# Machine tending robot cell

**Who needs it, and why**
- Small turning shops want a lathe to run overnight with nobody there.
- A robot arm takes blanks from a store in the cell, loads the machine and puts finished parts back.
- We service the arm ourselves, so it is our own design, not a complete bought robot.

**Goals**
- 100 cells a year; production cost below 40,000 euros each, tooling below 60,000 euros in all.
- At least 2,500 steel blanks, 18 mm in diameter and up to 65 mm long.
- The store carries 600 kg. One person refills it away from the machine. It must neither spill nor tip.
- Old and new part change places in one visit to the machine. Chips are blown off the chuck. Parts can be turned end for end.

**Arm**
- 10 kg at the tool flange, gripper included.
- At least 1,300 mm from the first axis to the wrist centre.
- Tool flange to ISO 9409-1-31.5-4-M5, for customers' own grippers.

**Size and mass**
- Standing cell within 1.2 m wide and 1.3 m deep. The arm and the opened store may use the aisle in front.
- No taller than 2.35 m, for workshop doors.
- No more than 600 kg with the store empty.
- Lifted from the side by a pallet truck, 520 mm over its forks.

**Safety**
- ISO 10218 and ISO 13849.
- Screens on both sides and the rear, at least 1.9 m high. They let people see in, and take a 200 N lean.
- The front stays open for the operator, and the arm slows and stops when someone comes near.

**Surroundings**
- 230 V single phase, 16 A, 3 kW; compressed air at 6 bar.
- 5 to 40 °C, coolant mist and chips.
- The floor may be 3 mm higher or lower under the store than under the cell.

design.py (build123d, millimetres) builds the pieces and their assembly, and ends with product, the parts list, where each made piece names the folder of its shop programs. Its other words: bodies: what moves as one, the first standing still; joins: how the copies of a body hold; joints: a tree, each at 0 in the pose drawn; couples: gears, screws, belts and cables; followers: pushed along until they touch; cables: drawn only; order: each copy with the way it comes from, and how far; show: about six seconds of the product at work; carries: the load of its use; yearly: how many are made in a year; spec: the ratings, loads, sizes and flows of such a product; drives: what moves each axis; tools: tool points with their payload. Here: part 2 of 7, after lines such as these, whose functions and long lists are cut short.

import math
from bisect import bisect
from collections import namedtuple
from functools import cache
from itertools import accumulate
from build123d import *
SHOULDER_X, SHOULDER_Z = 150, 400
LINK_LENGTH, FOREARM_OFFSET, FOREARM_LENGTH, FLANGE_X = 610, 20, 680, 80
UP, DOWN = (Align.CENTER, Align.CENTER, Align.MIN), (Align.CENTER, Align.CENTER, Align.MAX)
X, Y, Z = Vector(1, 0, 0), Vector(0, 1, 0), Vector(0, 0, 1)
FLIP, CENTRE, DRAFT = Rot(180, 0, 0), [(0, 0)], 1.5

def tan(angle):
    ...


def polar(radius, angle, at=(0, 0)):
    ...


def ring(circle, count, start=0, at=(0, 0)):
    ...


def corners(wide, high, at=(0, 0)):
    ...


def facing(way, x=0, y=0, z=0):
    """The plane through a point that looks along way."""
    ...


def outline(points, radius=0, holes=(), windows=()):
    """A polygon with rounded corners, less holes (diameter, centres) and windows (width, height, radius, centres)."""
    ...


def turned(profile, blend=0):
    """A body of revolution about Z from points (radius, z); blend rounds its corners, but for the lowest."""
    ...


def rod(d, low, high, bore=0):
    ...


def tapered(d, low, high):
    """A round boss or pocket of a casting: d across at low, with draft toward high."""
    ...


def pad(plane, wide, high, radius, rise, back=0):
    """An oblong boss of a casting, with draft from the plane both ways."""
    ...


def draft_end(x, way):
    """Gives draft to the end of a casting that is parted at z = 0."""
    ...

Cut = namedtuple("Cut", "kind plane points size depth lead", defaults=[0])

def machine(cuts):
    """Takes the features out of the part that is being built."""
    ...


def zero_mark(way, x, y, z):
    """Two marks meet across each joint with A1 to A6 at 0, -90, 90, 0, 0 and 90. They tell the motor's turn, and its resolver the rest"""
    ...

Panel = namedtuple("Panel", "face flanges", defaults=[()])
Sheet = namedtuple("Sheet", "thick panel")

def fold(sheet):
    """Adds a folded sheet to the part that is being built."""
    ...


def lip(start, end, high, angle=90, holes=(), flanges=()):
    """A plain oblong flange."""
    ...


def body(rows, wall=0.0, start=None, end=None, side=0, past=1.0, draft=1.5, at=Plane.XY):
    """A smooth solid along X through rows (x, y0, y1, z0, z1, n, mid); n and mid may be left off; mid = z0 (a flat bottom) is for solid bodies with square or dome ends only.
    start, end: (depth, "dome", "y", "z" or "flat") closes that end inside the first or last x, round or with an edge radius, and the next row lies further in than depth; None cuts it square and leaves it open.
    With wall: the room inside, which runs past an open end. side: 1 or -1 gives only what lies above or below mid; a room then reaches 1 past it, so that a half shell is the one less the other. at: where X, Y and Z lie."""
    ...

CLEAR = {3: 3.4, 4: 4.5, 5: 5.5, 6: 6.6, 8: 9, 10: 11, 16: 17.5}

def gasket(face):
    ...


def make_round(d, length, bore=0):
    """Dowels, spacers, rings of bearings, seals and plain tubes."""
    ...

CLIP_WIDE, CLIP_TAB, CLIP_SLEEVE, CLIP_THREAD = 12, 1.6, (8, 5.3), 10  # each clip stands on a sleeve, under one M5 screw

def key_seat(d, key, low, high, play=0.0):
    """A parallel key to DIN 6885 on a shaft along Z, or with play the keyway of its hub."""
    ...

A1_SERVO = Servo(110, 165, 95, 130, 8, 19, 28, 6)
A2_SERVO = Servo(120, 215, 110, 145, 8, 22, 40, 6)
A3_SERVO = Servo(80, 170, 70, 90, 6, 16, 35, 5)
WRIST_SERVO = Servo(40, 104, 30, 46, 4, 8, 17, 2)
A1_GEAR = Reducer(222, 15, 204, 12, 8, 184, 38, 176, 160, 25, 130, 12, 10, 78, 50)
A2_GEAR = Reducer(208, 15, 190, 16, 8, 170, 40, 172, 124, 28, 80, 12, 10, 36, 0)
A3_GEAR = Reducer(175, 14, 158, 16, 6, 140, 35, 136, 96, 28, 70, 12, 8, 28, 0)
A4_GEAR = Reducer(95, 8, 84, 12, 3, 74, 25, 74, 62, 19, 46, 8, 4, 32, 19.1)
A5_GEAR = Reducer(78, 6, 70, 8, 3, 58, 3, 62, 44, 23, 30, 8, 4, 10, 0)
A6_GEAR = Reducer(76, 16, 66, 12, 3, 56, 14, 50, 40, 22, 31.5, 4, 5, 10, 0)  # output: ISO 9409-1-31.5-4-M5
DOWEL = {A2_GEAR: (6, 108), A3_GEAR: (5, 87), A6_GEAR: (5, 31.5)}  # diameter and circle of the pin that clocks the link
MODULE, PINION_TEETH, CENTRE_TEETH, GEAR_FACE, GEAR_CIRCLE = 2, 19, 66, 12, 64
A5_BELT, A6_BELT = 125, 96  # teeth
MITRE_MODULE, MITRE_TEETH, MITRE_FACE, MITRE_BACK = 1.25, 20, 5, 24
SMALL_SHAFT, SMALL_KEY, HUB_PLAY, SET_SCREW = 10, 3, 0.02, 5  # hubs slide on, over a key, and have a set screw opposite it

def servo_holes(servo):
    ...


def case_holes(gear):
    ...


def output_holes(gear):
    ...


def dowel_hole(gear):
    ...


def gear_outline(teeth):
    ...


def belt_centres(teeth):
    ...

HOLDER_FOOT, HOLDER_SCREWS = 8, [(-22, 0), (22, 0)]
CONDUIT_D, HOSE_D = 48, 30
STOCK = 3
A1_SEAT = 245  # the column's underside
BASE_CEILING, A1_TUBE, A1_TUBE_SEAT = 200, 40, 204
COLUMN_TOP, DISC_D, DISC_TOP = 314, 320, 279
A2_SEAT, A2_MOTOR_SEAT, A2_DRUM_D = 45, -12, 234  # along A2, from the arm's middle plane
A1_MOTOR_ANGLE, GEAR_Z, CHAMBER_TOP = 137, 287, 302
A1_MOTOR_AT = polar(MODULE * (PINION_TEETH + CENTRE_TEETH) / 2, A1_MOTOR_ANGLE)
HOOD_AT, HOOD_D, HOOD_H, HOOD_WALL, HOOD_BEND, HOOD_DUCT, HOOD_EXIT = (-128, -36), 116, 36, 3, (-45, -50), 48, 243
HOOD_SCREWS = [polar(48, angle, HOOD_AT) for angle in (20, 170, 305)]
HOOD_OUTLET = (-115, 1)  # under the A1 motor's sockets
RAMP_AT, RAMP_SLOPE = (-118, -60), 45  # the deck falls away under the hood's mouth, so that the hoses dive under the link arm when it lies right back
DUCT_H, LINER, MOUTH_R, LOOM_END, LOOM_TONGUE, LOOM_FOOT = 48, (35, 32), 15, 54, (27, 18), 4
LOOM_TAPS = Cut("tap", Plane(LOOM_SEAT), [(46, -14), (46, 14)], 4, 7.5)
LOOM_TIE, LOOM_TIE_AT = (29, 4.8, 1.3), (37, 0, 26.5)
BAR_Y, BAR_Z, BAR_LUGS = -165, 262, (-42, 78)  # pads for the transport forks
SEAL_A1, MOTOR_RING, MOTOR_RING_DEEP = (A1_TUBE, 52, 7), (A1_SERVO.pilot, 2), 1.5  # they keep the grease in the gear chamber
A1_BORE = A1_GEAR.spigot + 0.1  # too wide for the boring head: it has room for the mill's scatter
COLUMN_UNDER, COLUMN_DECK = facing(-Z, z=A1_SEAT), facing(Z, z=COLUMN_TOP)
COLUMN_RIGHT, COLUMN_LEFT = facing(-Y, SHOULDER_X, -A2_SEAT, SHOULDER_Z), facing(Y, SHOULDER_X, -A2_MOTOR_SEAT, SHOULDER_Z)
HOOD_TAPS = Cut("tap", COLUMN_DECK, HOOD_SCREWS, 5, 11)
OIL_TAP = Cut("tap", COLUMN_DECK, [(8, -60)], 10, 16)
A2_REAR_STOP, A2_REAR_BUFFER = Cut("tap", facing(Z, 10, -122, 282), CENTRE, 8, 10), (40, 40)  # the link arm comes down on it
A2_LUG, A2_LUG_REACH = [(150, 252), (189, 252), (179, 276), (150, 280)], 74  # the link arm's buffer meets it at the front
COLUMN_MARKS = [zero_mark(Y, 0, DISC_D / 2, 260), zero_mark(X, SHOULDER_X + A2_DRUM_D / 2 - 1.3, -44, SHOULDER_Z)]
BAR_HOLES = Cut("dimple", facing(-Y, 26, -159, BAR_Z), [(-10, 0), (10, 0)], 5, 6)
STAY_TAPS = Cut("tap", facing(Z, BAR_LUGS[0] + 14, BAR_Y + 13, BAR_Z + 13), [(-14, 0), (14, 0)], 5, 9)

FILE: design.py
COLUMN_CUTS = [
    Cut("bore", COLUMN_UNDER.offset(6), CENTRE, 236, 6),
    Cut("fit", COLUMN_UNDER, CENTRE, A1_BORE, A1_GEAR.back + 2, 1),
    Cut("bore", COLUMN_UNDER.offset(-A1_GEAR.back - 2), CENTRE, 146, CHAMBER_TOP - A1_SEAT - A1_GEAR.back - 2),
    Cut("fit", facing(-Z, z=CHAMBER_TOP), CENTRE, SEAL_A1[1], SEAL_A1[2], 0.5),
    Cut("bore", facing(-Z, z=CHAMBER_TOP + SEAL_A1[2]), CENTRE, A1_TUBE + 2, 12),
    Cut("tap", COLUMN_UNDER, case_holes(A1_GEAR), 8, 17),
    Cut("pocket", COLUMN_DECK.offset(6), [(-90, 20)], (230, 280, 12), 6),
    Cut("bore", COLUMN_DECK, [A1_MOTOR_AT], A1_SERVO.pilot + 6, MOTOR_RING_DEEP),
    Cut("fit", COLUMN_DECK.offset(-MOTOR_RING_DEEP), [A1_MOTOR_AT], A1_SERVO.pilot, 5 - MOTOR_RING_DEEP, 0.5),
    Cut("bore", COLUMN_DECK.offset(-5), [A1_MOTOR_AT], 50, 25),
    Cut("tap", COLUMN_DECK, ring(A1_SERVO.circle, 4, A1_MOTOR_ANGLE + 45, A1_MOTOR_AT), 8, 16),
    HOOD_TAPS,
    LOOM_TAPS,
    OIL_TAP,
    Cut("bore", A2_REAR_STOP.plane.offset(A2_REAR_BUFFER[1]), CENTRE, A2_REAR_BUFFER[0] + 2, A2_REAR_BUFFER[1]),
    A2_REAR_STOP,
    Cut("pocket", STAY_TAPS.plane.offset(10), [(0, -6)], (62, 40, 11), 10),
    STAY_TAPS,
    Cut("bore", COLUMN_RIGHT.offset(20), CENTRE, A2_GEAR.flange + 6, 20),
    Cut("fit", COLUMN_RIGHT, CENTRE, A2_GEAR.spigot, A2_GEAR.back + 2, 1),
    Cut("tap", COLUMN_RIGHT, case_holes(A2_GEAR), 8, 17),
    Cut("pocket", facing(-Y, sum(BAR_LUGS) / 2, BAR_Y - STOCK, BAR_Z), CENTRE, (180, 50, 12), STOCK),
    Cut("tap", facing(-Y, 0, BAR_Y, BAR_Z - 4), [(x, 0) for x in BAR_LUGS], 8, 7),
    Cut("bore", COLUMN_LEFT.offset(STOCK + 1), CENTRE, 164, STOCK + 1),
    Cut("fit", COLUMN_LEFT, CENTRE, A2_SERVO.pilot, 17, 0.5),
    Cut("tap", COLUMN_LEFT, servo_holes(A2_SERVO), 8, 18),
]


def both_ways(shape, right, left):
    """A rib of the column: an outline in X and Z, drawn out to both sides of the parting."""
    with BuildPart() as rib:
        extrude(Plane.XZ * shape, amount=right, taper=DRAFT)
        extrude(Plane.XZ * shape, amount=left, dir=Y, taper=DRAFT)
    return rib.part


@cache
def column_blank():
    r, top, drum = DISC_D / 2, COLUMN_TOP, A2_DRUM_D / 2
    with BuildPart() as deck:  # carries the A1 motor and the cable hood
        extrude(Pos(0, 0, A1_SEAT) * outline([(-194, 0), (-190, -62), (-160, -98), (-105, -100), (-20, -76), (20, -40), (22, 70), (-20, 112), (-64, 142), (-146, 64)], 14), amount=90)
        extrude(Plane.YZ * outline([(0, 262), (150, 266), (150, top + 9), (-150, top + 9), (-150, 266)]), amount=220, both=True, mode=Mode.INTERSECT)
        extrude(Pos(*RAMP_AT, top) * Rot(RAMP_SLOPE, 0, 0) * outline(corners(100, 160, (-50, 0))), amount=50, taper=-2 * DRAFT, mode=Mode.SUBTRACT)
    with BuildPart() as blank:
        add(turned([(0, A1_SEAT - STOCK), (116, A1_SEAT - STOCK), (120, A1_SEAT + 2), (148, A1_SEAT + 2), (r, A1_SEAT + 5), (r, DISC_TOP - 6), (r - 4, DISC_TOP - 1), (138, DISC_TOP + 3),
                    (134, DISC_TOP + 7), (112, DISC_TOP + 12), (102, top + 8), (0, top + 8)], 4))
        add(deck.part)
        for side in (1, -1):
            split(bisect_by=Plane((0, 0, top + 5), z_dir=(0, side * tan(1.1), 1)), keep=Keep.BOTTOM)
        with Locations(Pos(SHOULDER_X, 0, SHOULDER_Z) * Rot(90, 0, 0)):
            add(turned([(0, 52), (drum - 4, 52), (drum - 1.5, 49), (drum, 0), (drum - 1.5, -50), (drum - 7, -56), (0, -56)], 3))
        add(both_ways(outline([(70, 272), (156, 266), (186, 281), (226, 316), (150, 380), (60, 350)], 8), 42, 42))
        add(both_ways(outline([(100, 276), (142, 276), (142, 292), (100, 304)], 4), 50, 54))
        add(both_ways(outline([(156, 219), (190, 221), (191, 250), (172, 272), (150, 270), (150, 252), (155, 247)], 2.5), 11, 11))  # the A1 stop
        add(both_ways(outline(A2_LUG, 4), A2_LUG_REACH, 8))
        add(pad(facing(-Y, sum(BAR_LUGS) / 2, -100, BAR_Z), 140, 24, 5, 58))
        for x, wide in ((BAR_LUGS[0] + 14, 56), (BAR_LUGS[1], 28)):
            add(pad(facing(-Y, x, -100, BAR_Z + 2), wide, 31, 5, -BAR_Y - 100 + STOCK))
        with Locations(COLUMN_RIGHT.location):
            add(tapered(A2_GEAR.spigot - 6, 8, -A2_GEAR.back + 1), mode=Mode.SUBTRACT)
        with Locations(COLUMN_LEFT.location):
            add(tapered(176, 45, STOCK), mode=Mode.SUBTRACT)
    return blank.part


@cache
def column_core():
    """It forms the gear chamber, the underside, and the pockets that keep the walls even."""
    r, step, low = A1_GEAR.spigot / 2 - STOCK, A1_SEAT + A1_GEAR.back - 1, A1_SEAT - STOCK
    with BuildPart() as core:
        add(turned([(0, 200), (136, 200), (149, low - 8), (149, 263), (145, 267), (123, 267), (119, 263), (116, low), (r, low), (r, step - 2), (70, step), (69, CHAMBER_TOP - 5), (0, CHAMBER_TOP - STOCK)]))
        for start, span, floor, out, ceiling in ((-12, 24, 255, 148, 288), (108, 56, 255, 134, 289), (162, 48, 255, 147, 290), (174, 28, 274, 180, 294)):
            with BuildSketch(Plane.XZ.rotated((0, 0, start))):
                add(outline([(119.5, floor), (out, floor), (out - 2, ceiling), (121, ceiling)], 4))
            revolve(axis=Axis.Z, revolution_arc=span)
    return core.part


@cache
def make_column():
    with BuildPart() as column:
        add(column_blank())
        add(column_core(), mode=Mode.SUBTRACT)
        machine([*COLUMN_CUTS, *COLUMN_MARKS, BAR_HOLES])
    return column.part


A1_TUBE_TOP = COLUMN_TOP - 1
A1_TUBE_PROFILE = [(A1_TUBE / 2 - 1, A1_TUBE_TOP), (A1_TUBE / 2, A1_TUBE_TOP - 3), (A1_TUBE / 2, A1_TUBE_SEAT + 0.5), (A1_TUBE / 2 - 0.5, A1_TUBE_SEAT)]
A1_TUBE_LEAD = [(A1_TUBE / 2 - 2, A1_TUBE_TOP - 0.5), (A1_TUBE / 2 - 1.5, A1_TUBE_TOP)]


@cache
def make_a1_tube():  # the seal's lip slides over its cone onto a hard, ground track
    with BuildPart() as tube:
        add(turned([(A1_TUBE / 2 - 2, A1_TUBE_SEAT), *A1_TUBE_LEAD, *A1_TUBE_PROFILE]))
    return tube.part


@cache
def make_loom_guide():
    (outside, throat), low, half = [d / 2 for d in LINER], BASE_CEILING - 4 - COLUMN_TOP, HOOD_DUCT / 2 - HOOD_WALL - 0.5
    inside, wide, thick = LOOM_TIE
    with BuildPart() as guide:
        with BuildSketch(Plane.XZ):
            with BuildLine():
                Polyline((throat + MOUTH_R, MOUTH_R), (2 * LOOM_END, MOUTH_R), (2 * LOOM_END, 0), (outside, 0), (outside, low))
                RadiusArc((outside, low), (throat, low + outside - throat), outside - throat)
                Line((throat, low + outside - throat), (throat, 0))
                RadiusArc((throat, 0), (throat + MOUTH_R, MOUTH_R), MOUTH_R)
            make_face()
        revolve(axis=Axis.Z)
        with BuildSketch(Plane.XY.offset(low)):
            Circle(half)
            Rectangle(LOOM_END, 2 * half, align=(Align.MIN, Align.CENTER))
            Rectangle(*LOOM_TONGUE, align=(Align.MAX, Align.CENTER))  # under the A2 motor's cables
        extrude(amount=DUCT_H - low, mode=Mode.INTERSECT)
        for end, radius in ((0, 2), (-1, 6)):
            fillet(guide.faces().sort_by(Axis.X)[end].edges().sort_by(Axis.Z)[-1], radius)
        add(facing(X, *LOOM_TIE_AT).location * rod(inside + 2 * thick + 1, -wide / 2 - 0.4, wide / 2 + 0.4, inside), mode=Mode.SUBTRACT)
        with Locations(*[(x, y, MOUTH_R) for x, y in LOOM_TAPS.points]):
            CounterBoreHole(CLEAR[4] / 2, 4, MOUTH_R - LOOM_FOOT)
    return guide.part


@cache
def make_round_buffer(d, high, m, stud):
    with BuildPart() as buffer:
        add(turned([(0, -stud), (m / 2, -stud), (m / 2, 0), (d / 2, 0), (d / 2, high - 1), (d / 2 - 1, high), (0, high)]))
    return buffer.part


def duct_plan(inset, a=(0, 0), b=HOOD_BEND):
    with BuildSketch() as plan:
        SlotCenterPoint(((a[0] + b[0]) / 2, (a[1] + b[1]) / 2), b, HOOD_DUCT - 2 * inset)
    return plan.sketch


def hood_plan(inset):
    with BuildSketch() as plan:
        with Locations(HOOD_AT):
            Circle(HOOD_D / 2 - inset)
        add(duct_plan(inset + 0.5, HOOD_BEND, HOOD_AT))
    return plan.sketch


@cache
def make_cable_hood():
    with BuildPart() as hood:
        for inset, mode in ((0, Mode.ADD), (HOOD_WALL, Mode.SUBTRACT)):
            extrude(hood_plan(inset), amount=HOOD_H - inset, mode=mode)
            extrude(duct_plan(inset), amount=DUCT_H - inset, mode=mode)
        with Locations(*HOOD_SCREWS):
            Cylinder(8, HOOD_H, align=UP)
        with Locations(*[(x, y, HOOD_H) for x, y in HOOD_SCREWS]):
            CounterBoreHole(CLEAR[5] / 2, 5, 6)
        with Locations(Pos(*HOOD_AT) * Rot(0, 0, HOOD_EXIT) * Pos(HOOD_D / 2 - 3, 0)):
            Box(30, 62, HOSE_D + 2, align=UP, mode=Mode.SUBTRACT)
        with Locations(Rot(0, 0, 50) * Pos(HOOD_DUCT / 2 - 3, 0)):
            Box(14, 24, HOSE_D + 2, align=UP, mode=Mode.SUBTRACT)  # to the A2 motor
        with BuildSketch(Plane.XY.offset(HOOD_H)), Locations(HOOD_OUTLET):
            SlotOverall(58, 22, rotation=A1_MOTOR_ANGLE)
        extrude(amount=-HOOD_WALL, mode=Mode.SUBTRACT)
    return hood.part


STAY_T, STAY_END, STAY_ANGLE = 5, (-50, -80), -35  # carries the conduit's first holder
STAY_HOLDER = Cut("tap", Plane(Pos(*STAY_END, STAY_T) * Rot(0, 0, STAY_ANGLE)), HOLDER_SCREWS, 5, 7)


def conduit_stay_sheet():
    end = [(Pos(*STAY_END) * Rot(0, 0, STAY_ANGLE) * Pos(u, v)).position for u, v in ((34, 4), (34, -17), (-34, -17), (-34, 17))]
    return Sheet(STAY_T, Panel(outline([(-26, 11), (26, 11), (26, -14), *[(p.X, p.Y) for p in end]], 5, [(CLEAR[5], STAY_TAPS.points)])))


@cache
def make_conduit_stay():
    with BuildPart() as stay:
        fold(conduit_stay_sheet())
        machine([STAY_HOLDER])
    return stay.part


CENTRE_GEAR_SEAT = 2  # the recess that centres it on the reducer's input
CENTRE_GEAR_CUTS = [Cut("bore", facing(Z, z=GEAR_FACE), ring(GEAR_CIRCLE, 6), 10, 5), Cut("drill", facing(Z, z=GEAR_FACE - 5), ring(GEAR_CIRCLE, 6), CLEAR[5], 8)]
PINION_LENGTH, PINION_HUB = 23, 31
PINION_TAP = Cut("tap", facing(-X, -PINION_HUB / 2, 0, PINION_LENGTH - 4.5), CENTRE, 4, 8)


@cache
def make_centre_gear():
    with BuildPart() as gear:
        extrude(gear_outline(CENTRE_TEETH), amount=GEAR_FACE)
        Hole(A1_GEAR.bore / 2)
        add(rod(A1_GEAR.inlet, 0, CENTRE_GEAR_SEAT), mode=Mode.SUBTRACT)
        machine(CENTRE_GEAR_CUTS)
    return gear.part


@cache
def make_pinion():
    with BuildPart() as pinion:
        extrude(gear_outline(PINION_TEETH), amount=GEAR_FACE + 2)
        Cylinder(PINION_HUB / 2, PINION_LENGTH, align=UP)
        Hole((A1_SERVO.shaft + HUB_PLAY) / 2)
        add(key_seat(A1_SERVO.shaft, A1_SERVO.key, 0, PINION_LENGTH, 0.1), mode=Mode.SUBTRACT)
        machine([PINION_TAP])
    return pinion.part


# ---------------------------------------------------------------- link arm
LINK_PARTING, LINK_WALL, LINK_FACE, LINK_FLOOR, LINK_PAD = 112, 9, 70, 89, 196
LINK_ROWS = [(x, -half, half, low, high, (4.5, 5), LINK_PARTING) for x, half, low, high in (
    (-86, 86, 64, 166), (10, 85, 64, 173), (70, 77, 66, 180), (130, 64, 92, 187), (190, 57, 102, 192), (330, 54, 102, 194),
    (440, 55, 100, 186), (500, 58, 88, 172), (550, 62, 67, 155), (600, 64, 65, 135), (LINK_LENGTH + 64, 64, 65, 121))]
LINK_ENDS = dict(start=(86, "z"), end=(64, "z"))
LINK_HOLDERS, A2_WELL, A3_WELL = (150, 398), 104, 108
LINK_NOSES = [polar(108, angle, (LINK_LENGTH, 0)) for angle in (156, 178)]  # one for each end of A3
BUFFER_SIZE, BUFFER_SCREWS = (22, 50, 15), [(0, -12), (0, 12)]
LINK_STOP_TAPS = Cut("tap", Plane((140, 0, 78), x_dir=X, z_dir=-Z), BUFFER_SCREWS, 5, 12)
LINK_MARKS = [zero_mark(-Y, 0, -82.5, 80), zero_mark(X, LINK_LENGTH + 61, 0, 80)]
LINK_DIMPLE = Cut("dimple", facing(Z, 534, -27, 162), CENTRE, 6, 4)
LINK_PAD_TAPS = [Cut("tap", facing(Z, x, 0, LINK_PAD), HOLDER_SCREWS, 5, 10) for x in LINK_HOLDERS]
HUB_CAP_TAPS = Cut("tap", facing(Z, z=LINK_FLOOR), [polar(26, angle) for angle in (150, 210)], 5, 9)
HOSE_CLIP_AT, HOSE_CLIP_LIFT, HOSE_TAIL = 46, 15, 45  # a clip in each well holds its hose, which runs on past the well's edge into the link
HOSE_CLIP_TAPS = Cut("tap", facing(Z, z=LINK_FLOOR), [polar(HOSE_CLIP_AT, -30), polar(HOSE_CLIP_AT, 210, (LINK_LENGTH, 0))], 5, CLIP_THREAD)


def hub_cuts(gear, x, well, top):
    under = Plane((x, 0, LINK_FACE), x_dir=X, z_dir=-Z)
    return [
        Cut("fit", under, CENTRE, gear.out, 3, 0.5),
        Cut("drill", under.offset(-3), output_holes(gear), CLEAR[gear.out_screw], 22),
        Cut("ream", under.offset(-3), dowel_hole(gear), DOWEL[gear][0], 7),
        Cut("bore", facing(Z, x, 0, top), CENTRE, well, top - LINK_FLOOR),
    ]


LINK_CUTS = [
    Cut("pocket", facing(-Z, 15, 0, LINK_FACE - 8), CENTRE, (220, 190, 30), 8),
    Cut("pocket", facing(-Z, LINK_LENGTH - 10, 0, LINK_FACE - 8), CENTRE, (170, 150, 30), 8),
    *hub_cuts(A2_GEAR, 0, A2_WELL, 182),
    *hub_cuts(A3_GEAR, LINK_LENGTH, A3_WELL, 160),
    *[Cut("pocket", taps.plane.offset(STOCK), CENTRE, (90, 56, 11), STOCK) for taps in LINK_PAD_TAPS],
    *LINK_PAD_TAPS,
    Cut("pocket", LINK_STOP_TAPS.plane.offset(STOCK), CENTRE, (44, 70, 11), STOCK),
    LINK_STOP_TAPS,
    HUB_CAP_TAPS,
    HOSE_CLIP_TAPS,
]


@cache
def link_blank():
    with BuildPart() as blank:
        add(body(LINK_ROWS, **LINK_ENDS))
        for x in LINK_HOLDERS:
            add(pad(facing(Z, x, 0, LINK_PAD - 16), 76, 38, 10, 16 + STOCK))
            fillet(blank.edges(Select.NEW), 3)
        for nose in LINK_NOSES:
            add(Pos(*nose) * Rot(0, 0, 90) * tapered(20, 104, LINK_FACE + 1))
            fillet(blank.edges(Select.NEW), 3)
        add(pad(LINK_STOP_TAPS.plane.offset(-24), 22, 46, 8, 24 + STOCK))
        fillet(blank.edges(Select.NEW), 3)
    return blank.part


def link_prints():
    return [Pos(x, 0, 0) * tapered(well - 6, LINK_FLOOR + STOCK, 225) for x, well in ((0, A2_WELL), (LINK_LENGTH, A3_WELL))]


@cache
def link_core():
    with BuildPart() as core:
        add(body([(*row[:3], max(row[3], LINK_FLOOR - 4), row[4], 4) for row in LINK_ROWS], LINK_WALL, **LINK_ENDS))
        with Locations(*[(x + u, v) for x in LINK_HOLDERS for u, v in HOLDER_SCREWS]):
            add(tapered(14, LINK_PAD, LINK_PAD - 18), mode=Mode.SUBTRACT)  # leaves bosses for the holders' screws
        add(link_prints())
    return core.part


@cache
def make_link_arm():
    with BuildPart() as link:
        add(link_blank())
        add(link_core(), mode=Mode.SUBTRACT)
        machine([*LINK_CUTS, *LINK_MARKS, LINK_DIMPLE])
    return link.part


HUB_CAP_Z, HUB_CAP_SEAT = 156, 5.5


@cache
def make_hub_cap():
    """Leads the hose into the shoulder; it stands on two legs between the reducer's screws."""
    r, hose = A2_WELL / 2 - 0.4, HOSE_D / 2 + 2
    with BuildPart() as cap:
        add(turned([(r, 0), (r, 16), (r - 5, 16), (hose + 6, 8), (hose + 3, 14), (hose, 14), (hose, 4), (hose + 7, 4), (r - 3, 11), (r - 3, 0)]))
        with Locations(*HUB_CAP_TAPS.points):
            add([rod(10, LINK_FLOOR - HUB_CAP_Z, 0), rod(13, -1, 12)])
        with Locations(*[(x, y, 14) for x, y in HUB_CAP_TAPS.points]):
            CounterBoreHole(CLEAR[5] / 2, 4.6, 14 - HUB_CAP_SEAT)
    return cap.part


# ---------------------------------------------------------------- arm housing
A3_SEAT, A3_MOTOR_SEAT, CAP_SEAT, ARM_WALL = 45, -8, -78, 8
A4_SEAT, ARM_TOP, ARM_SIDE = 359, 100, 72
ARM_END = A4_SEAT + A4_GEAR.high - 4
ARM_ROWS = [(-84, -84, 84, -72, 34, 3.2, 0), (8, -83, 88, -76, 36, 3.2, 0), (60, -72, 95, -77, 50, 3, 0), (120, -56, 98, -76, 69, 2.7, 0),
            (200, -48, 96, -72, 72, 2.4, 0), (290, -41, 86, -64, 64, 2.15, 0), (ARM_END + STOCK + 1, -36, 76, -56, 56, 2, 0)]
ARM_HOLDER_X, COVER_X, COVER_SIZE, GLAND_AT, CAP_LENGTH, CAP_CIRCLE = 52, 141, (108, 76), (182, 52), 138, 129
ARM_RIGHT, ARM_FRONT = facing(Z, z=A3_SEAT), facing(X, A4_SEAT, FOREARM_OFFSET)
CAP_TAPS = Cut("tap", facing(-Z, z=CAP_SEAT), ring(CAP_CIRCLE, 4, 20), 4, 9)
COVER_TAPS = Cut("tap", facing(Y, COVER_X, ARM_TOP), corners(90, 60), 4, 9)
ARM_HOLDER_TAPS = Cut("tap", facing(Y, ARM_HOLDER_X, ARM_TOP), HOLDER_SCREWS, 5, 10)
GLAND_TAP = Cut("tap", facing(Z, *GLAND_AT, ARM_SIDE), CENTRE, 25, 24)
ARM_MARKS = [zero_mark(Y, 0, 88.8, 40), zero_mark(Z, ARM_END - 6, FOREARM_OFFSET, 57)]
ARM_PAD = Plane((252, 73, 53), x_dir=(1, -0.13, 0), z_dir=(0.13, 1, 1))  # for the type plate
ARM_PAD_HOLES = Cut("dimple", ARM_PAD, [(-20, 0), (20, 0)], 3, 3)
ELBOW_STOP, ELBOW_STOP_Z = (110, 0), 62
ELBOW_STOP_TAPS = Cut("tap", facing(Z, *ELBOW_STOP, ELBOW_STOP_Z), BUFFER_SCREWS, 5, 12)
BRACKET_TAPS = Cut("tap", facing(Z, GLAND_AT[0], 2, ARM_SIDE), [(-14, 0), (14, 0)], 5, 9)
USER_TAPS = Cut("tap", facing(Z, 222, 0, ARM_SIDE), [(0, 6), (12, 8), (0, 28), (0, 46), (12, 44)], 5, 20)  # for the user's fittings; until then plugged
ARM_CUTS = [
    Cut("bore", ARM_RIGHT.offset(22), CENTRE, A3_GEAR.flange + 8, 22),
    Cut("fit", ARM_RIGHT, CENTRE, A3_GEAR.spigot, A3_GEAR.back + 1, 1),
    Cut("tap", ARM_RIGHT, case_holes(A3_GEAR), 6, 13),
    Cut("pocket", facing(Z, GLAND_AT[0], 33, ARM_SIDE + 5), CENTRE, (70, 104, 12), 5),
    GLAND_TAP,
    Cut("pocket", ELBOW_STOP_TAPS.plane.offset(8), CENTRE, (34, 62, 7), 8),
    ELBOW_STOP_TAPS,
    BRACKET_TAPS,
    USER_TAPS,
    Cut("bore", CAP_TAPS.plane.offset(STOCK + 1), CENTRE, 150, STOCK + 1),
    Cut("bore", CAP_TAPS.plane, CENTRE, 112, A3_MOTOR_SEAT - CAP_SEAT),
    Cut("fit", facing(-Z, z=A3_MOTOR_SEAT), CENTRE, A3_SERVO.pilot, 19, 0.5),
    Cut("tap", facing(-Z, z=A3_MOTOR_SEAT), servo_holes(A3_SERVO), 6, 13),
    CAP_TAPS,
    Cut("pocket", facing(Y, 108, ARM_TOP + 6), CENTRE, (204, 104, 12), 6),
    COVER_TAPS,
    ARM_HOLDER_TAPS,
    Cut("tap", facing(Y, 210, ARM_TOP - 4), [(0, -16), (0, 0), (0, 16)], 4, 5),
    Cut("bore", facing(X, ARM_END + 5, FOREARM_OFFSET), CENTRE, 136, 5),
    Cut("bore", facing(X, ARM_END, FOREARM_OFFSET), CENTRE, A4_GEAR.flange + 2, ARM_END - A4_SEAT),
    Cut("fit", ARM_FRONT, CENTRE, A4_GEAR.spigot, 46, 0.5),
    Cut("tap", ARM_FRONT, case_holes(A4_GEAR), 3, 9),
]


@cache
def arm_blank():
    with BuildPart() as blank:
        add(body(ARM_ROWS, start=(84, "z")))
        draft_end(ARM_END + STOCK + 0.5, 1)
        add(turned([(0, A3_SEAT + STOCK), (88.5, A3_SEAT + STOCK), (90, 0), (89.5, -12), (78, -30), (0, -30)]))  # the drum of the A3 reducer
        fillet(blank.edges(Select.NEW), 3)
        add(tapered(142, -40, CAP_SEAT - STOCK))
        fillet(blank.edges(Select.NEW), 5)
        add(pad(facing(Z, COVER_X, ARM_TOP - 14), COVER_SIZE[0] + 6, 36, 6, COVER_SIZE[1] / 2 + 3, COVER_SIZE[1] / 2 + 3))
        fillet(blank.edges(Select.NEW), 3)
        add(pad(facing(Z, ARM_HOLDER_X + 2, ARM_TOP - 12), 76, 30, 6, 18, 18))
        add(pad(facing(Z, GLAND_AT[0], 33, 50), 54, 86, 20, ARM_SIDE + STOCK - 50))
        fillet(blank.edges(Select.NEW), 3)
        add(pad(facing(Z, *ELBOW_STOP, 30), 26, 48, 6, ELBOW_STOP_Z + STOCK - 30))
        add(split(pad(facing(Z, ARM_PAD.origin.X, ARM_PAD.origin.Y, 20), 58, 21, 4, 46), ARM_PAD, Keep.BOTTOM, mode=Mode.PRIVATE))
        add(tapered(A3_GEAR.spigot - 5, A3_SEAT + 22, A3_SEAT - A3_GEAR.back + 2), mode=Mode.SUBTRACT)
    return blank.part

def arm_prints():
    return [tapered(106, A3_MOTOR_SEAT - STOCK, CAP_SEAT - 40),
            pad(facing(Z, COVER_X, ARM_TOP), 72, 80, 8, 22, 22),
            ARM_FRONT.location * turned([(0, -60), (34, -60), (34, 62), (0, 64)])]


@cache
def arm_core():
    rows = [*ARM_ROWS[:-1], (A4_SEAT - 34, -39, 82, -61, 61, 2.1, 0)]
    with BuildPart() as core:
        add(body(rows, ARM_WALL, start=(84, "z"), end=(16, "flat")))
        add(rod(176, A3_MOTOR_SEAT - STOCK - 0.5, 80), mode=Mode.SUBTRACT)
        add(rod(144, CAP_SEAT, CAP_SEAT + 16), mode=Mode.SUBTRACT)
        add(pad(facing(Z, *ELBOW_STOP, 70), 18, 42, 8, -24), mode=Mode.SUBTRACT)  # leaves a boss for the buffer's screws
        with Locations((COVER_X, ARM_TOP - 16, 0)):
            Box(COVER_SIZE[0], 20, COVER_SIZE[1], align=(Align.CENTER, Align.MIN, Align.CENTER), mode=Mode.SUBTRACT)
        add(arm_prints())
    return core.part


@cache
def make_arm_housing():
    with BuildPart() as housing:
        add(arm_blank())
        add(arm_core(), mode=Mode.SUBTRACT)
        machine([*ARM_CUTS, *ARM_MARKS, ARM_PAD_HOLES])
    return housing.part


@cache
def make_stop_buffer():
    wide, long, high = BUFFER_SIZE
    with BuildPart() as buffer:
        extrude(outline(corners(wide, long), 8), amount=high)
        with Locations(*[(x, y, high) for x, y in BUFFER_SCREWS]):
            CounterBoreHole(CLEAR[5] / 2, 4.6, 5)
    return buffer.part


CAP_FLANGE, CAP_WALL, CAP_RIM, CAP_TURN, CAP_SOCKET_Z = 4, 3, 69, -115, 74
CAP_STUB = Plane(Pos(CAP_RIM - CAP_SOCKET_Z * tan(DRAFT), 0, CAP_SOCKET_Z) * Rot(0, 90 - DRAFT, 0))
CAP_HOLES, CAP_SOCKET_HOLE = ring(CAP_CIRCLE, 4, 20 - CAP_TURN), 20.2
CAP_BLEND, CAP_STUB_BLEND = CAP_WALL / 2, 2  # in the corners between its walls


def cap_body(inset):
    """The cap's outside, or the room inside it."""
    r = 59.5 - inset
    with BuildPart() as stub:  # carries the socket; it runs down to the flange
        add(pad(facing(Z, CAP_RIM - 21), 42 - 2 * inset, 44 - 2 * inset, 9 - inset, 100 - inset))
        fillet(stub.faces().sort_by(Axis.Z)[-1].edges(), CAP_WALL + CAP_BLEND - inset)
    with BuildPart() as shape:
        add(Rot(0, 0, 180) * turned([(0, 0), (r, 0), (r - CAP_LENGTH * tan(1.2), CAP_LENGTH - inset), (0, CAP_LENGTH - inset)]))
        fillet(shape.faces().sort_by(Axis.Z)[-1].edges(), 14 - inset)
        add(stub.part)
        fillet(shape.edges(Select.NEW), CAP_STUB_BLEND + inset)
        if not inset:
            add(Rot(0, 0, 180) * tapered(2 * CAP_RIM + 0.4, 0, CAP_FLANGE))
            fillet(shape.edges(Select.NEW).filter_by(GeomType.CIRCLE), CAP_BLEND)
    return shape.part


@cache
def make_motor_cap():
    with BuildPart() as cap:
        add(cap_body(0))
        add(cap_body(CAP_WALL), mode=Mode.SUBTRACT)
        with Locations(*CAP_HOLES):
            Cylinder(CLEAR[4] / 2, CAP_FLANGE, align=UP, mode=Mode.SUBTRACT)
        with Locations(CAP_STUB.location):
            Cylinder(CAP_SOCKET_HOLE / 2, 4 * CAP_WALL, mode=Mode.SUBTRACT)
    return cap.part


def cap_gasket_face():
    with BuildSketch() as face:
        Circle(CAP_RIM + 0.5)
        Circle(56.5, mode=Mode.SUBTRACT)
        with Locations(*CAP_HOLES):
            Circle(CLEAR[4] / 2, mode=Mode.SUBTRACT)
    return face.sketch


@cache
def make_cap_gasket():
    return gasket(cap_gasket_face())


A4_TUBE, COVER_EDGE = (19, 130, 16), 5


@cache
def make_a4_tube():  # keeps the wrist's cables off the turning shaft
    return make_round(*A4_TUBE)


@cache
def make_arm_cover():
    long, wide = COVER_SIZE[0] / 2, COVER_SIZE[1] / 2
    rows = [(-long + 9, -wide + 2, wide - 2, -13, 13, 2.6, 0), (0, -wide + 1, wide - 1, -14, 14, 2.6, 0), (long - 9, -wide + 2, wide - 2, -13, 13, 2.6, 0)]
    with BuildPart() as cover:
        extrude(outline(corners(*COVER_SIZE), 7), amount=COVER_EDGE)
        add(Pos(0, 0, 1) * body(rows, start=(6, "flat"), end=(6, "flat"), side=1))
        extrude(outline(corners(70, 42), 8), amount=8, mode=Mode.SUBTRACT)
        with Locations(*[(x, y, COVER_EDGE) for x, y in COVER_TAPS.points]):
            Cylinder(4.5, 12, align=UP, mode=Mode.SUBTRACT)
            Hole(CLEAR[4] / 2)
    return cover.part


def cover_gasket_face():
    return outline(corners(*COVER_SIZE), 7, [(CLEAR[4], COVER_TAPS.points)], [(72, 44, 8, CENTRE)])


@cache
def make_cover_gasket():
    return gasket(cover_gasket_face())


BRACKET_T, BRACKET_EDGE, BRACKET_HOLDER = 3, 20, 46
BRACKET_SEAT = Plane((0, BRACKET_EDGE, BRACKET_HOLDER), x_dir=Z, z_dir=Y).location


def holder_leg(start, end, middle):
    """A flange that a conduit holder is bolted to, so far up."""
    return lip(start, end, middle + 33, holes=[(CLEAR[5], [(math.dist(start, end) / 2, middle + u) for u, _ in HOLDER_SCREWS])])


def hose_bracket_sheet():
    return Sheet(BRACKET_T, Panel(outline([(-23, -10), (23, -10), (23, 8), (16, BRACKET_EDGE), (-16, BRACKET_EDGE), (-23, 8)], holes=[(CLEAR[5], BRACKET_TAPS.points)]),
                                  [holder_leg((-16, BRACKET_EDGE), (16, BRACKET_EDGE), BRACKET_HOLDER)]))


@cache
def make_hose_bracket():
    with BuildPart() as bracket:
        fold(hose_bracket_sheet())
    return bracket.part


# ---------------------------------------------------------------- wrist
WRIST_REAR = A4_SEAT + A4_GEAR.high - 2 - FOREARM_LENGTH
WRIST_WEB, WRIST_SIDE, FORK_GAP, FORK_ROOT, FORK_END, WRIST_TOP = 12, 57, 40, -74, 46, 57
WRIST_ROWS = [(WRIST_REAR - STOCK - 1, -58, 58, -58, 58, 2, 0), (-280, -59, 59, -60, 60, 2.1, 0), (-235, -55, 55, -65, 65, 2.7, 0), (-190, -51, 51, -69, 69, 4, 0),
              (-130, -50, 50, -69, 69, 6, 0), (-20, -48, 48, -69, 69, 6, 0), (FORK_END, -47, 47, -69, 69, 6, 0)]
WRIST_ROOM = [(WRIST_REAR + WRIST_WEB + 2, -48, 48, -49, 49, 2.1, 0), (-235, -47, 47, -54, 54, 2.7, 0), (-190, -43, 43, -51, 51, 4.5, 0), (FORK_ROOT - 7.5, -41, 41, -50, 50, 6, 0)]
COVER_REAR, COVER_HIGH, COVER_FOOT, COVER_BOSS = -181, 21, 6, 9.2
NOSE_SCREWS, NOSE_BOSS = [polar(43.5, angle) for angle in (-30, 30)], 10.5  # beside the reducer's seat their threads need bosses, which stand out a little
WRIST_COVER_SCREWS = [(x, y) for x in (-162, -100, -38) for y in (-39.5, 39.5)] + NOSE_SCREWS
MOTOR_PLATE, MOTOR_PLATE_T, MOTOR_PLATE_SCREWS = (42, 66), 4, corners(24, 54)
A5_MOTOR_X, A6_MOTOR_X = -belt_centres(A5_BELT), -belt_centres(A6_BELT)
A5_FLANGE_Z, BELT_Z, WRIST_HOLDER_X, ROOT_CAP = 54, 67.4, -220, 62
FORK_BEARING, FORK_BEARING_Z, SMALL_BEARING = (60, 78, 10), 43, (10, 22, 6)  # 6812 and 6900
WRIST_BACK = facing(-X, WRIST_REAR)
WRIST_HOLDER_TAPS = Cut("tap", facing(Y, WRIST_HOLDER_X, WRIST_TOP), HOLDER_SCREWS, 5, 9)
GAUGE_TAP = Cut("tap", facing(-Y, -95, -54, -13), CENTRE, 6, 7.5)
TYPE_PLATE, TYPE_PLATE_T, TYPE_RIVET = (14, 40), 0.5, (2, 5)
TYPE_HOLES = Cut("drill", facing(-Y, -118, -51), [(0, -17), (0, 17)], TYPE_RIVET[0], 5.5)
WRIST_TOP_HOLES = [Cut("dimple", facing(Y, x, y), [(0, -30), (0, 30)], 6, 5) for x, y in ((WRIST_HOLDER_X, 53), (-140, 51))]
A5_STOP_SEATS = Cut("drill", facing(X, FORK_ROOT + 1), [(-41, 0), (41, 0)], 5, 7)
WRIST_MARKS = [zero_mark(Z, WRIST_REAR + 6, 0, 58.5), zero_mark(Y, 0, 45.6, FORK_GAP + 4)]


def side_cuts(way, motor_x, other_x):
    side = facing(way, z=way.Z * WRIST_SIDE)
    return [
        Cut("pocket", side.offset(13), [((COVER_REAR + 60) / 2, 0)], (62 - COVER_REAR, 140, 11), 13),
        Cut("pocket", side, [(motor_x, 0)], (45, 44, 4.5), 12),
        Cut("pocket", side, [(other_x, 0)], (34, 60, 4.5), 16),  # the other motor is plugged through it
        Cut("tap", side, [(motor_x + u, v) for u, v in MOTOR_PLATE_SCREWS], 4, 7),
        Cut("tap", side, WRIST_COVER_SCREWS, 3, 7),
    ]


WRIST_CUTS = [
    *side_cuts(Z, A5_MOTOR_X, A6_MOTOR_X),
    Cut("bore", facing(Z, z=WRIST_SIDE), CENTRE, A5_GEAR.flange + 1, WRIST_SIDE - A5_FLANGE_Z + A5_GEAR.thick),
    Cut("fit", facing(Z, z=A5_FLANGE_Z - A5_GEAR.thick), CENTRE, A5_GEAR.nose, 10, 0.5),
    Cut("tap", facing(Z, z=A5_FLANGE_Z - A5_GEAR.thick), case_holes(A5_GEAR), 3, 9.5),
    *side_cuts(-Z, A6_MOTOR_X, A5_MOTOR_X),
    Cut("fit", facing(-Z, z=-WRIST_SIDE), CENTRE, FORK_BEARING[1] + 0.04, WRIST_SIDE - FORK_BEARING_Z + 1, 0.5),  # the ring finds its place, and is bonded there
    Cut("bore", facing(-Z, z=1 - FORK_BEARING_Z), CENTRE, FORK_BEARING[1] - 5, 4),
    Cut("pocket", facing(Y, WRIST_HOLDER_X, WRIST_TOP + 5), CENTRE, (86, 54, 11), 5),
    WRIST_HOLDER_TAPS,
    Cut("pocket", GAUGE_TAP.plane.offset(STOCK), [(0, 4)], (20, 38, 5.5), STOCK),
    GAUGE_TAP,
    Cut("pocket", TYPE_HOLES.plane.offset(STOCK), CENTRE, (26, 58, 5.5), STOCK),
    TYPE_HOLES,
    Cut("bore", WRIST_BACK.offset(5), CENTRE, 140, 5),
    Cut("fit", WRIST_BACK, CENTRE, A4_GEAR.out, 2, 0.5),
    Cut("bore", WRIST_BACK.offset(-2), CENTRE, 36, WRIST_WEB + 2),
    Cut("back", WRIST_BACK, CENTRE, 56, WRIST_WEB, 5),
    Cut("drill", WRIST_BACK.offset(-2), output_holes(A4_GEAR), CLEAR[4], WRIST_WEB),
    Cut("fit", facing(X, FORK_ROOT + 2), CENTRE, ROOT_CAP, 12),
]


@cache
def wrist_blank():
    with BuildPart() as blank:
        add(body(WRIST_ROWS, end=(FORK_END, "z")))
        draft_end(WRIST_REAR - STOCK - 0.5, -1)
        add(pad(facing(Z, WRIST_HOLDER_X, WRIST_TOP - 7), 70, 20, 5, 17, 17))
        fillet(blank.edges(Select.NEW), 2)
        add(pad(facing(Z, TYPE_HOLES.plane.origin.X, TYPE_HOLES.plane.origin.Y + 2), 19, 10, 2, 23, 23))
        add(pad(facing(Z, GAUGE_TAP.plane.origin.X, GAUGE_TAP.plane.origin.Y + 4), 15, 14, 2, 3, 21))
        with Locations(*NOSE_SCREWS):
            add([tapered(NOSE_BOSS, side * (FORK_GAP - 2), side * (WRIST_SIDE + STOCK)) for side in (1, -1)])
    return blank.part


def wrist_prints():
    return [pad(facing(Z, FORK_ROOT + 80), 160, 150, 10, FORK_GAP, FORK_GAP), *[tapered(A5_GEAR.nose - 5, 0, side * 90) for side in (1, -1)],
            WRIST_BACK.location * turned([(0, -20), (15, -20), (15, 40), (0, 41)])]


@cache
def wrist_core():
    with BuildPart() as core:
        add(body(WRIST_ROOM, start=(6, "flat"), end=(3, "flat")))
        add(wrist_prints())
        add(facing(X, FORK_ROOT).location * rod(ROOT_CAP - 6, -15, 10))
    return core.part


@cache
def make_wrist_housing():
    with BuildPart() as housing:
        add(wrist_blank())
        add(wrist_core(), mode=Mode.SUBTRACT)
        machine([*WRIST_CUTS, A5_STOP_SEATS, *WRIST_MARKS, *WRIST_TOP_HOLES])
    return housing.part


@cache
def make_type_plate():
    with BuildPart() as plate:
        extrude(outline(corners(*TYPE_PLATE), 1, [(TYPE_RIVET[0] + 0.2, TYPE_HOLES.points)]), amount=TYPE_PLATE_T)
    return plate.part


@cache
def make_type_rivet():
    d, length = TYPE_RIVET
    with BuildPart() as rivet:
        add(turned([(0, -length), (d / 2, -length), (d / 2, 0), (0.9 * d, 0), (0.8 * d, 0.3 * d), (0.4 * d, 0.6 * d), (0, 0.6 * d)]))
    return rivet.part


COVER_ROWS = ((COVER_REAR + 1, 45, 1), (-130, 46, 2), (-20, 44.5, 2), (FORK_END - 2, 44, 1))  # place, half width, crown


def cover_plan(inset):
    (rear, wide, _), *middle, (_, nose, _) = COVER_ROWS
    edge = [(rear + inset, wide - inset), *[(x, half - inset) for x, half, _ in middle], (0, nose - inset)]
    with BuildSketch() as plan:
        add(outline([(x, -y) for x, y in edge] + edge[::-1]))
        fillet(plan.vertices().group_by(Axis.X)[0], 10 - inset)
        Circle(nose - inset)
    return plan.sketch


def wrist_gasket_face():
    with BuildSketch() as face:
        add(cover_plan(1))
        add(cover_plan(4.2), mode=Mode.SUBTRACT)
        with Locations(*WRIST_COVER_SCREWS):
            Circle(4)
        fillet([corner for corner in face.vertices() if any(abs(math.dist((corner.X, corner.Y), at) - 4) < 0.01 for at in WRIST_COVER_SCREWS)], 1)
        with Locations(*WRIST_COVER_SCREWS):
            Circle(CLEAR[3] / 2, mode=Mode.SUBTRACT)
    return face.sketch


@cache
def make_wrist_gasket():
    return gasket(wrist_gasket_face())


@cache
def make_wrist_cover():
    rows = [(x, -half, half, -COVER_HIGH, COVER_HIGH + rise, 3.4, 0) for x, half, rise in COVER_ROWS]
    ends = dict(start=(9, "flat"), end=(44, "z"))
    with BuildPart() as room:
        add(body(rows, 2.5, side=1, **ends))
        with Locations(*WRIST_COVER_SCREWS):
            Cylinder(COVER_BOSS / 2, 2 * COVER_HIGH, mode=Mode.SUBTRACT)  # the bosses rise to the roof, and wall in the screws' wells
    with BuildPart() as cover:
        add(body(rows, side=1, **ends))
        add(room.part, mode=Mode.SUBTRACT)
        extrude(cover_plan(1.2) - cover_plan(4.2), amount=2)  # bears on the gasket
        with Locations(*WRIST_COVER_SCREWS):
            Cylinder(COVER_BOSS / 2, COVER_FOOT + 5, align=UP)
        with Locations(*[(x, y, COVER_FOOT) for x, y in WRIST_COVER_SCREWS]):
            Cylinder(3.2, COVER_HIGH, align=UP, mode=Mode.SUBTRACT)
            Hole(CLEAR[3] / 2)
    return cover.part


MOTOR_PLATE_TAPS = Cut("tap", facing(Z, z=MOTOR_PLATE_T), servo_holes(WRIST_SERVO), 4, MOTOR_PLATE_T + 2)


def motor_plate_sheet():
    """The slots let the belt be tensioned."""
    return Sheet(MOTOR_PLATE_T, Panel(outline(corners(*MOTOR_PLATE), 4, [(WRIST_SERVO.pilot + 0.2, CENTRE)], [(7.5, 4.5, 2.2, MOTOR_PLATE_SCREWS)])))


@cache
def make_motor_plate():
    with BuildPart() as plate:
        fold(motor_plate_sheet())
        machine([MOTOR_PLATE_TAPS])
    return plate.part


SWING_HALF, SWING_D, SWING_BORE, SWING_WEB = 38, 82, 40, 8
A6_SEAT, A5_OUT = FLANGE_X - A6_GEAR.high, A5_FLANGE_Z - A5_GEAR.high
SWING_NOSE = facing(X, A6_SEAT)
SWING_LUG = (48, 44)  # carries the A6 mark: along the nose, and out from it
SWING_MARKS = [zero_mark(Y, 0, 40.2, SWING_HALF - 5), zero_mark(Y, *SWING_LUG, 0)]
CARRIER_TAPS = Cut("tap", facing(-Z, z=-SWING_HALF), ring(49, 4, 45), 4, 8)
SWING_CORNER_TAPS = Cut("tap", facing(X, 39.5), corners(62, 62), 4, 8)  # in a square collar; until a guard is fitted there, its screws plug them
SWING_CUTS = [
    Cut("pocket", facing(Z, 10, 0, SWING_HALF + 4), CENTRE, (124, 104, 12), 4),
    Cut("bore", facing(Z, z=SWING_HALF), CENTRE, A5_GEAR.nose + 2, 4),
    Cut("fit", facing(Z, z=SWING_HALF - 4), CENTRE, A5_GEAR.out, SWING_HALF - 4 - A5_OUT, 0.5),
    Cut("drill", facing(Z, z=A5_OUT), output_holes(A5_GEAR), CLEAR[4], SWING_WEB + 1),
    Cut("pocket", facing(-Z, 10, 0, -SWING_HALF - 4), CENTRE, (124, 104, 12), 4),
    Cut("fit", CARRIER_TAPS.plane, CENTRE, SWING_BORE, SWING_HALF + A5_OUT - SWING_WEB, 0.5),
    CARRIER_TAPS,
    Cut("bore", SWING_NOSE.offset(5), CENTRE, 100, 5),
    Cut("fit", SWING_NOSE, CENTRE, A6_GEAR.spigot, A6_GEAR.back + 1, 0.5),
    Cut("bore", SWING_NOSE.offset(-A6_GEAR.back - 1), CENTRE, 34, 36),
    Cut("tap", SWING_NOSE, case_holes(A6_GEAR), 3, 9),
    Cut("bore", SWING_CORNER_TAPS.plane.offset(STOCK), SWING_CORNER_TAPS.points, 8, STOCK),
    SWING_CORNER_TAPS,
]


@cache
def swing_blank():
    r, half = SWING_D / 2, SWING_HALF + STOCK
    with BuildPart() as blank:
        add(pad(facing(Z, 28), 28, 76, 2, SWING_HALF - 1, SWING_HALF - 1))
        add(facing(X).location * rod(99, 0, A6_SEAT), mode=Mode.INTERSECT)  # rounds the collar's corners
        add(turned([(0, -half), (r - 2, -half), (r - 1, 3 - half), (r, 0), (r - 1, half - 3), (r - 2, half), (0, half)]))
        add(facing(X).location * turned([(0, 0), (36.5, 0), (36.5, 38), (39, 41), (39, 47), (38, 49), (38, A6_SEAT + 4), (0, A6_SEAT + 4)]))
        add(pad(facing(Z, SWING_LUG[0], SWING_LUG[1] - 6), 12, 12, 2, 5, 5))
        draft_end(A6_SEAT + STOCK, 1)
    return blank.part


def swing_core():
    with BuildPart() as core:
        add(turned([(0, -75), (16.5, -75), (17.5, -SWING_HALF), (17, 19), (0, 20)]))
        add(facing(X).location * turned([(0, 0), (15, 0), (15, A6_SEAT + 35), (0, A6_SEAT + 38)]))
    return core.part


@cache
def make_swing_housing():
    with BuildPart() as housing:
        add(swing_blank())
        add(swing_core(), mode=Mode.SUBTRACT)
        machine(SWING_CUTS + SWING_MARKS)
    return housing.part


# The carrier holds the A6 pinion's shaft and is the swing housing's journal in the left cheek. Z points outward from A5.
CARRIER_IN, CARRIER_OUT, CARRIER_SEAT = MITRE_BACK, 56, 50
CARRIER_OUTSIDE = [(SWING_BORE / 2 - 0.5, CARRIER_IN), (SWING_BORE / 2 - 0.01, CARRIER_IN + 0.5), (SWING_BORE / 2 - 0.01, SWING_HALF), (FORK_BEARING[0] / 2 - 0.5, SWING_HALF),
                   (FORK_BEARING[0] / 2, SWING_HALF + 0.5), (FORK_BEARING[0] / 2, FORK_BEARING_Z + FORK_BEARING[2]), (32, FORK_BEARING_Z + FORK_BEARING[2]), (32, CARRIER_OUT)]
CARRIER_INSIDE = [(11.4, CARRIER_IN), (10.996, CARRIER_IN + 0.4), (10.996, CARRIER_IN + 6), (9.5, CARRIER_IN + 6), (9.5, CARRIER_OUT - 6), (10.996, CARRIER_OUT - 6), (10.996, CARRIER_OUT - 0.4), (11.4, CARRIER_OUT)]
CARRIER_CUTS = [Cut("bore", facing(Z, z=CARRIER_OUT), CARRIER_TAPS.points, 7.6, CARRIER_OUT - CARRIER_SEAT - 1), Cut("drill", facing(Z, z=CARRIER_SEAT + 1), CARRIER_TAPS.points, CLEAR[4], 14)]
SHAFT_ENDS, SHAFT_KEYS, KEY_LENGTH = (10, 74), (16, 67), 10
SHAFT_PROFILE = [(4.5, SHAFT_ENDS[0]), (5, SHAFT_ENDS[0] + 0.5), (5, SHAFT_ENDS[1] - 0.5), (4.5, SHAFT_ENDS[1])]
SHAFT_CUTS = [Cut("pocket", facing(X, SMALL_SHAFT / 2), [(0, z) for z in SHAFT_KEYS], (SMALL_KEY - 0.02, KEY_LENGTH, 1.48), 1.8)]


@cache
def make_pinion_carrier():
    with BuildPart() as carrier:
        add(turned(CARRIER_OUTSIDE + CARRIER_INSIDE[::-1]))
        machine(CARRIER_CUTS)
    return carrier.part


@cache
def make_pinion_shaft():
    with BuildPart() as shaft:
        add(turned([(0, SHAFT_ENDS[0]), *SHAFT_PROFILE, (0, SHAFT_ENDS[1])]))
        machine(SHAFT_CUTS)
    return shaft.part


@cache
def make_key():
    with BuildPart() as key:
        with BuildSketch():
            SlotOverall(KEY_LENGTH - 0.1, SMALL_KEY, rotation=90)
        extrude(amount=SMALL_KEY)
    return key.part


# ---------------------------------------------------------------- double gripper; Z runs out of the flange, X toward the conduit
TAB_T, TAB_X, TAB_HOLDER = 5, 105, 46  # the tab bears 200 N of the conduit's pull before it yields
TOOL_BUNDLE, TOOL_TIES = 5, [(139, 80, -20), (117, 114, -43)]  # the tubes' circle, and where they are tied: X, Z and lean
ADAPTER_Z, ADAPTER_CROSS, ADAPTER_FACE, ADAPTER_WIDE, ADAPTER_HALF, SPLAY = 108, 125, 20, 80, 30, 45
EXTENSION_FLANGE, EXTENSION_PILOT, EXTENSION_PIN = TAB_T + 8, 12, [(8.8, 0)]
NOZZLE_X, NOZZLE_Z, NOZZLE_D, NOZZLE_WALL, NOZZLE_IN, NOZZLE_OUT, NOZZLE_BEND, NOZZLE_R, NOZZLE_RUN = -19, 116, 4, 0.75, 20, 58, 64, 10, 88
GRIPPER_SIZE, GRIPPER_SCREWS, JAW_X, JAW_TOP, JAW_STROKE = (76, 36, 40), [(-25, -10), (25, 10)], 27, 44, 3
GRIPPER_PINS = [(-25, 10), (25, -10)]
FINGER_SCREW, FINGER_PIN = [(JAW_X - 1, 0)], [(JAW_X + 6.5, 0)]  # a grip heels the finger over the jaw's outer edge, 12 from the screw
TAB_SEAT = Plane((TAB_X, 0, TAB_HOLDER), x_dir=Z, z_dir=X).location


def conduit_tab_sheet():
    with BuildSketch() as foot:
        Circle(22)
        with Locations((TAB_X / 2, 0)):
            Rectangle(TAB_X, 30)
        Circle(10.1, mode=Mode.SUBTRACT)
        with Locations(*output_holes(A6_GEAR), *dowel_hole(A6_GEAR)):
            Circle(CLEAR[5] / 2, mode=Mode.SUBTRACT)
        with Locations((SWING_LUG[1], 0)):
            Circle(TAB_T / 2, mode=Mode.SUBTRACT)  # the A6 mark is sighted through it
    return Sheet(TAB_T, Panel(foot.sketch, [holder_leg((TAB_X, 15), (TAB_X, -15), TAB_HOLDER)]))


@cache
def make_conduit_tab():
    with BuildPart() as tab:
        fold(conduit_tab_sheet())
    return tab.part


EXTENSION_PROFILE = [(9.5, -4), (9.99, -3.5), (9.99, TAB_T), (22, TAB_T), (22, EXTENSION_FLANGE), (10.5, EXTENSION_FLANGE), (8.5, EXTENSION_FLANGE + 5),
                     (12.5, ADAPTER_Z), (EXTENSION_PILOT / 2 - 0.01, ADAPTER_Z), (EXTENSION_PILOT / 2 - 0.01, ADAPTER_Z + 2.5), (5.5, ADAPTER_Z + 3)]
EXTENSION_TAP = Cut("tap", facing(Z, z=ADAPTER_Z + 3), CENTRE, 8, 18)
EXTENSION_CUTS = [
    Cut("drill", Plane((0, 0, TAB_T), x_dir=X, z_dir=-Z), output_holes(A6_GEAR), CLEAR[5], 9),
    Cut("ream", Plane((0, 0, TAB_T), x_dir=X, z_dir=-Z), dowel_hole(A6_GEAR), 5, 8.5),
    EXTENSION_TAP,
    Cut("ream", facing(Z, z=ADAPTER_Z), EXTENSION_PIN, 3, 6),
]


@cache
def make_extension():
    with BuildPart() as extension:
        add(turned([(0, -4), *EXTENSION_PROFILE, (0, ADAPTER_Z + 3)]))
        machine(EXTENSION_CUTS)
    return extension.part


GRIPPER_SEATS = [Pos(0, 0, ADAPTER_CROSS) * Rot(0, 0, turn) * Rot(-SPLAY, 0, 0) * Pos(0, 0, ADAPTER_FACE) for turn in (0, 180)]
ADAPTER_RIDGE = ADAPTER_CROSS + ADAPTER_FACE / math.sin(math.radians(SPLAY))
ADAPTER_OUTLINE = [(-ADAPTER_HALF, ADAPTER_Z), (ADAPTER_HALF, ADAPTER_Z), (ADAPTER_HALF, ADAPTER_RIDGE - ADAPTER_HALF), (2, ADAPTER_RIDGE - 2), (-2, ADAPTER_RIDGE - 2), (-ADAPTER_HALF, ADAPTER_RIDGE - ADAPTER_HALF)]
ADAPTER_SCREW_Z = 121
HOOK_TAPS = Cut("tap", facing(X, ADAPTER_WIDE / 2, 0, 124), [(0, -8), (0, 8)], 5, 10)
AIR_TAP = Cut("tap", facing(-Z, NOZZLE_X, 0, ADAPTER_Z), CENTRE, 5, 5.2)
ADAPTER_CUTS = [
    HOOK_TAPS,
    Cut("fit", facing(-Z, z=ADAPTER_Z), CENTRE, EXTENSION_PILOT, 4, 0.4),
    Cut("drill", facing(-Z, z=ADAPTER_Z + 4), CENTRE, CLEAR[8], 12),
    Cut("ream", Plane((0, 0, ADAPTER_Z), x_dir=X, z_dir=-Z), EXTENSION_PIN, 3, 6),
    AIR_TAP,
    Cut("bore", facing(Z, z=ADAPTER_RIDGE), CENTRE, 15, ADAPTER_RIDGE - ADAPTER_SCREW_Z),
    *[Cut("drill", facing(way, NOZZLE_X, way.Y * ADAPTER_HALF, NOZZLE_Z), CENTRE, NOZZLE_D + 0.1, ADAPTER_HALF) for way in (Y, -Y)],
    *[Cut("tap", Plane(seat), GRIPPER_SCREWS, 4, 9) for seat in GRIPPER_SEATS],
    *[Cut("ream", Plane(seat), GRIPPER_PINS, 4, 6) for seat in GRIPPER_SEATS],
]


@cache
def make_adapter():
    with BuildPart() as adapter:
        extrude(Plane.YZ * outline(ADAPTER_OUTLINE), amount=ADAPTER_WIDE / 2, both=True)
        machine(ADAPTER_CUTS)
    return adapter.part


GRIPPER_PORTS = [Cut("tap", facing(way, way.X * GRIPPER_SIZE[0] / 2, 0, 16), [(0, -7), (0, 7)], 5, 6) for way in (X, -X)]
JAW_CUTS = [Cut("tap", facing(Z, z=JAW_TOP), FINGER_SCREW, 4, 8), Cut("bore", facing(Z, z=JAW_TOP), FINGER_PIN, 4, 6)]


def jaw_section(play):
    return outline([(u * (half + play), z) for u in (1, -1) for half, z in [(6.5, 29 - play), (6.5, 34 + play), (4.5, 34 + play), (4.5, JAW_TOP)][::u]])
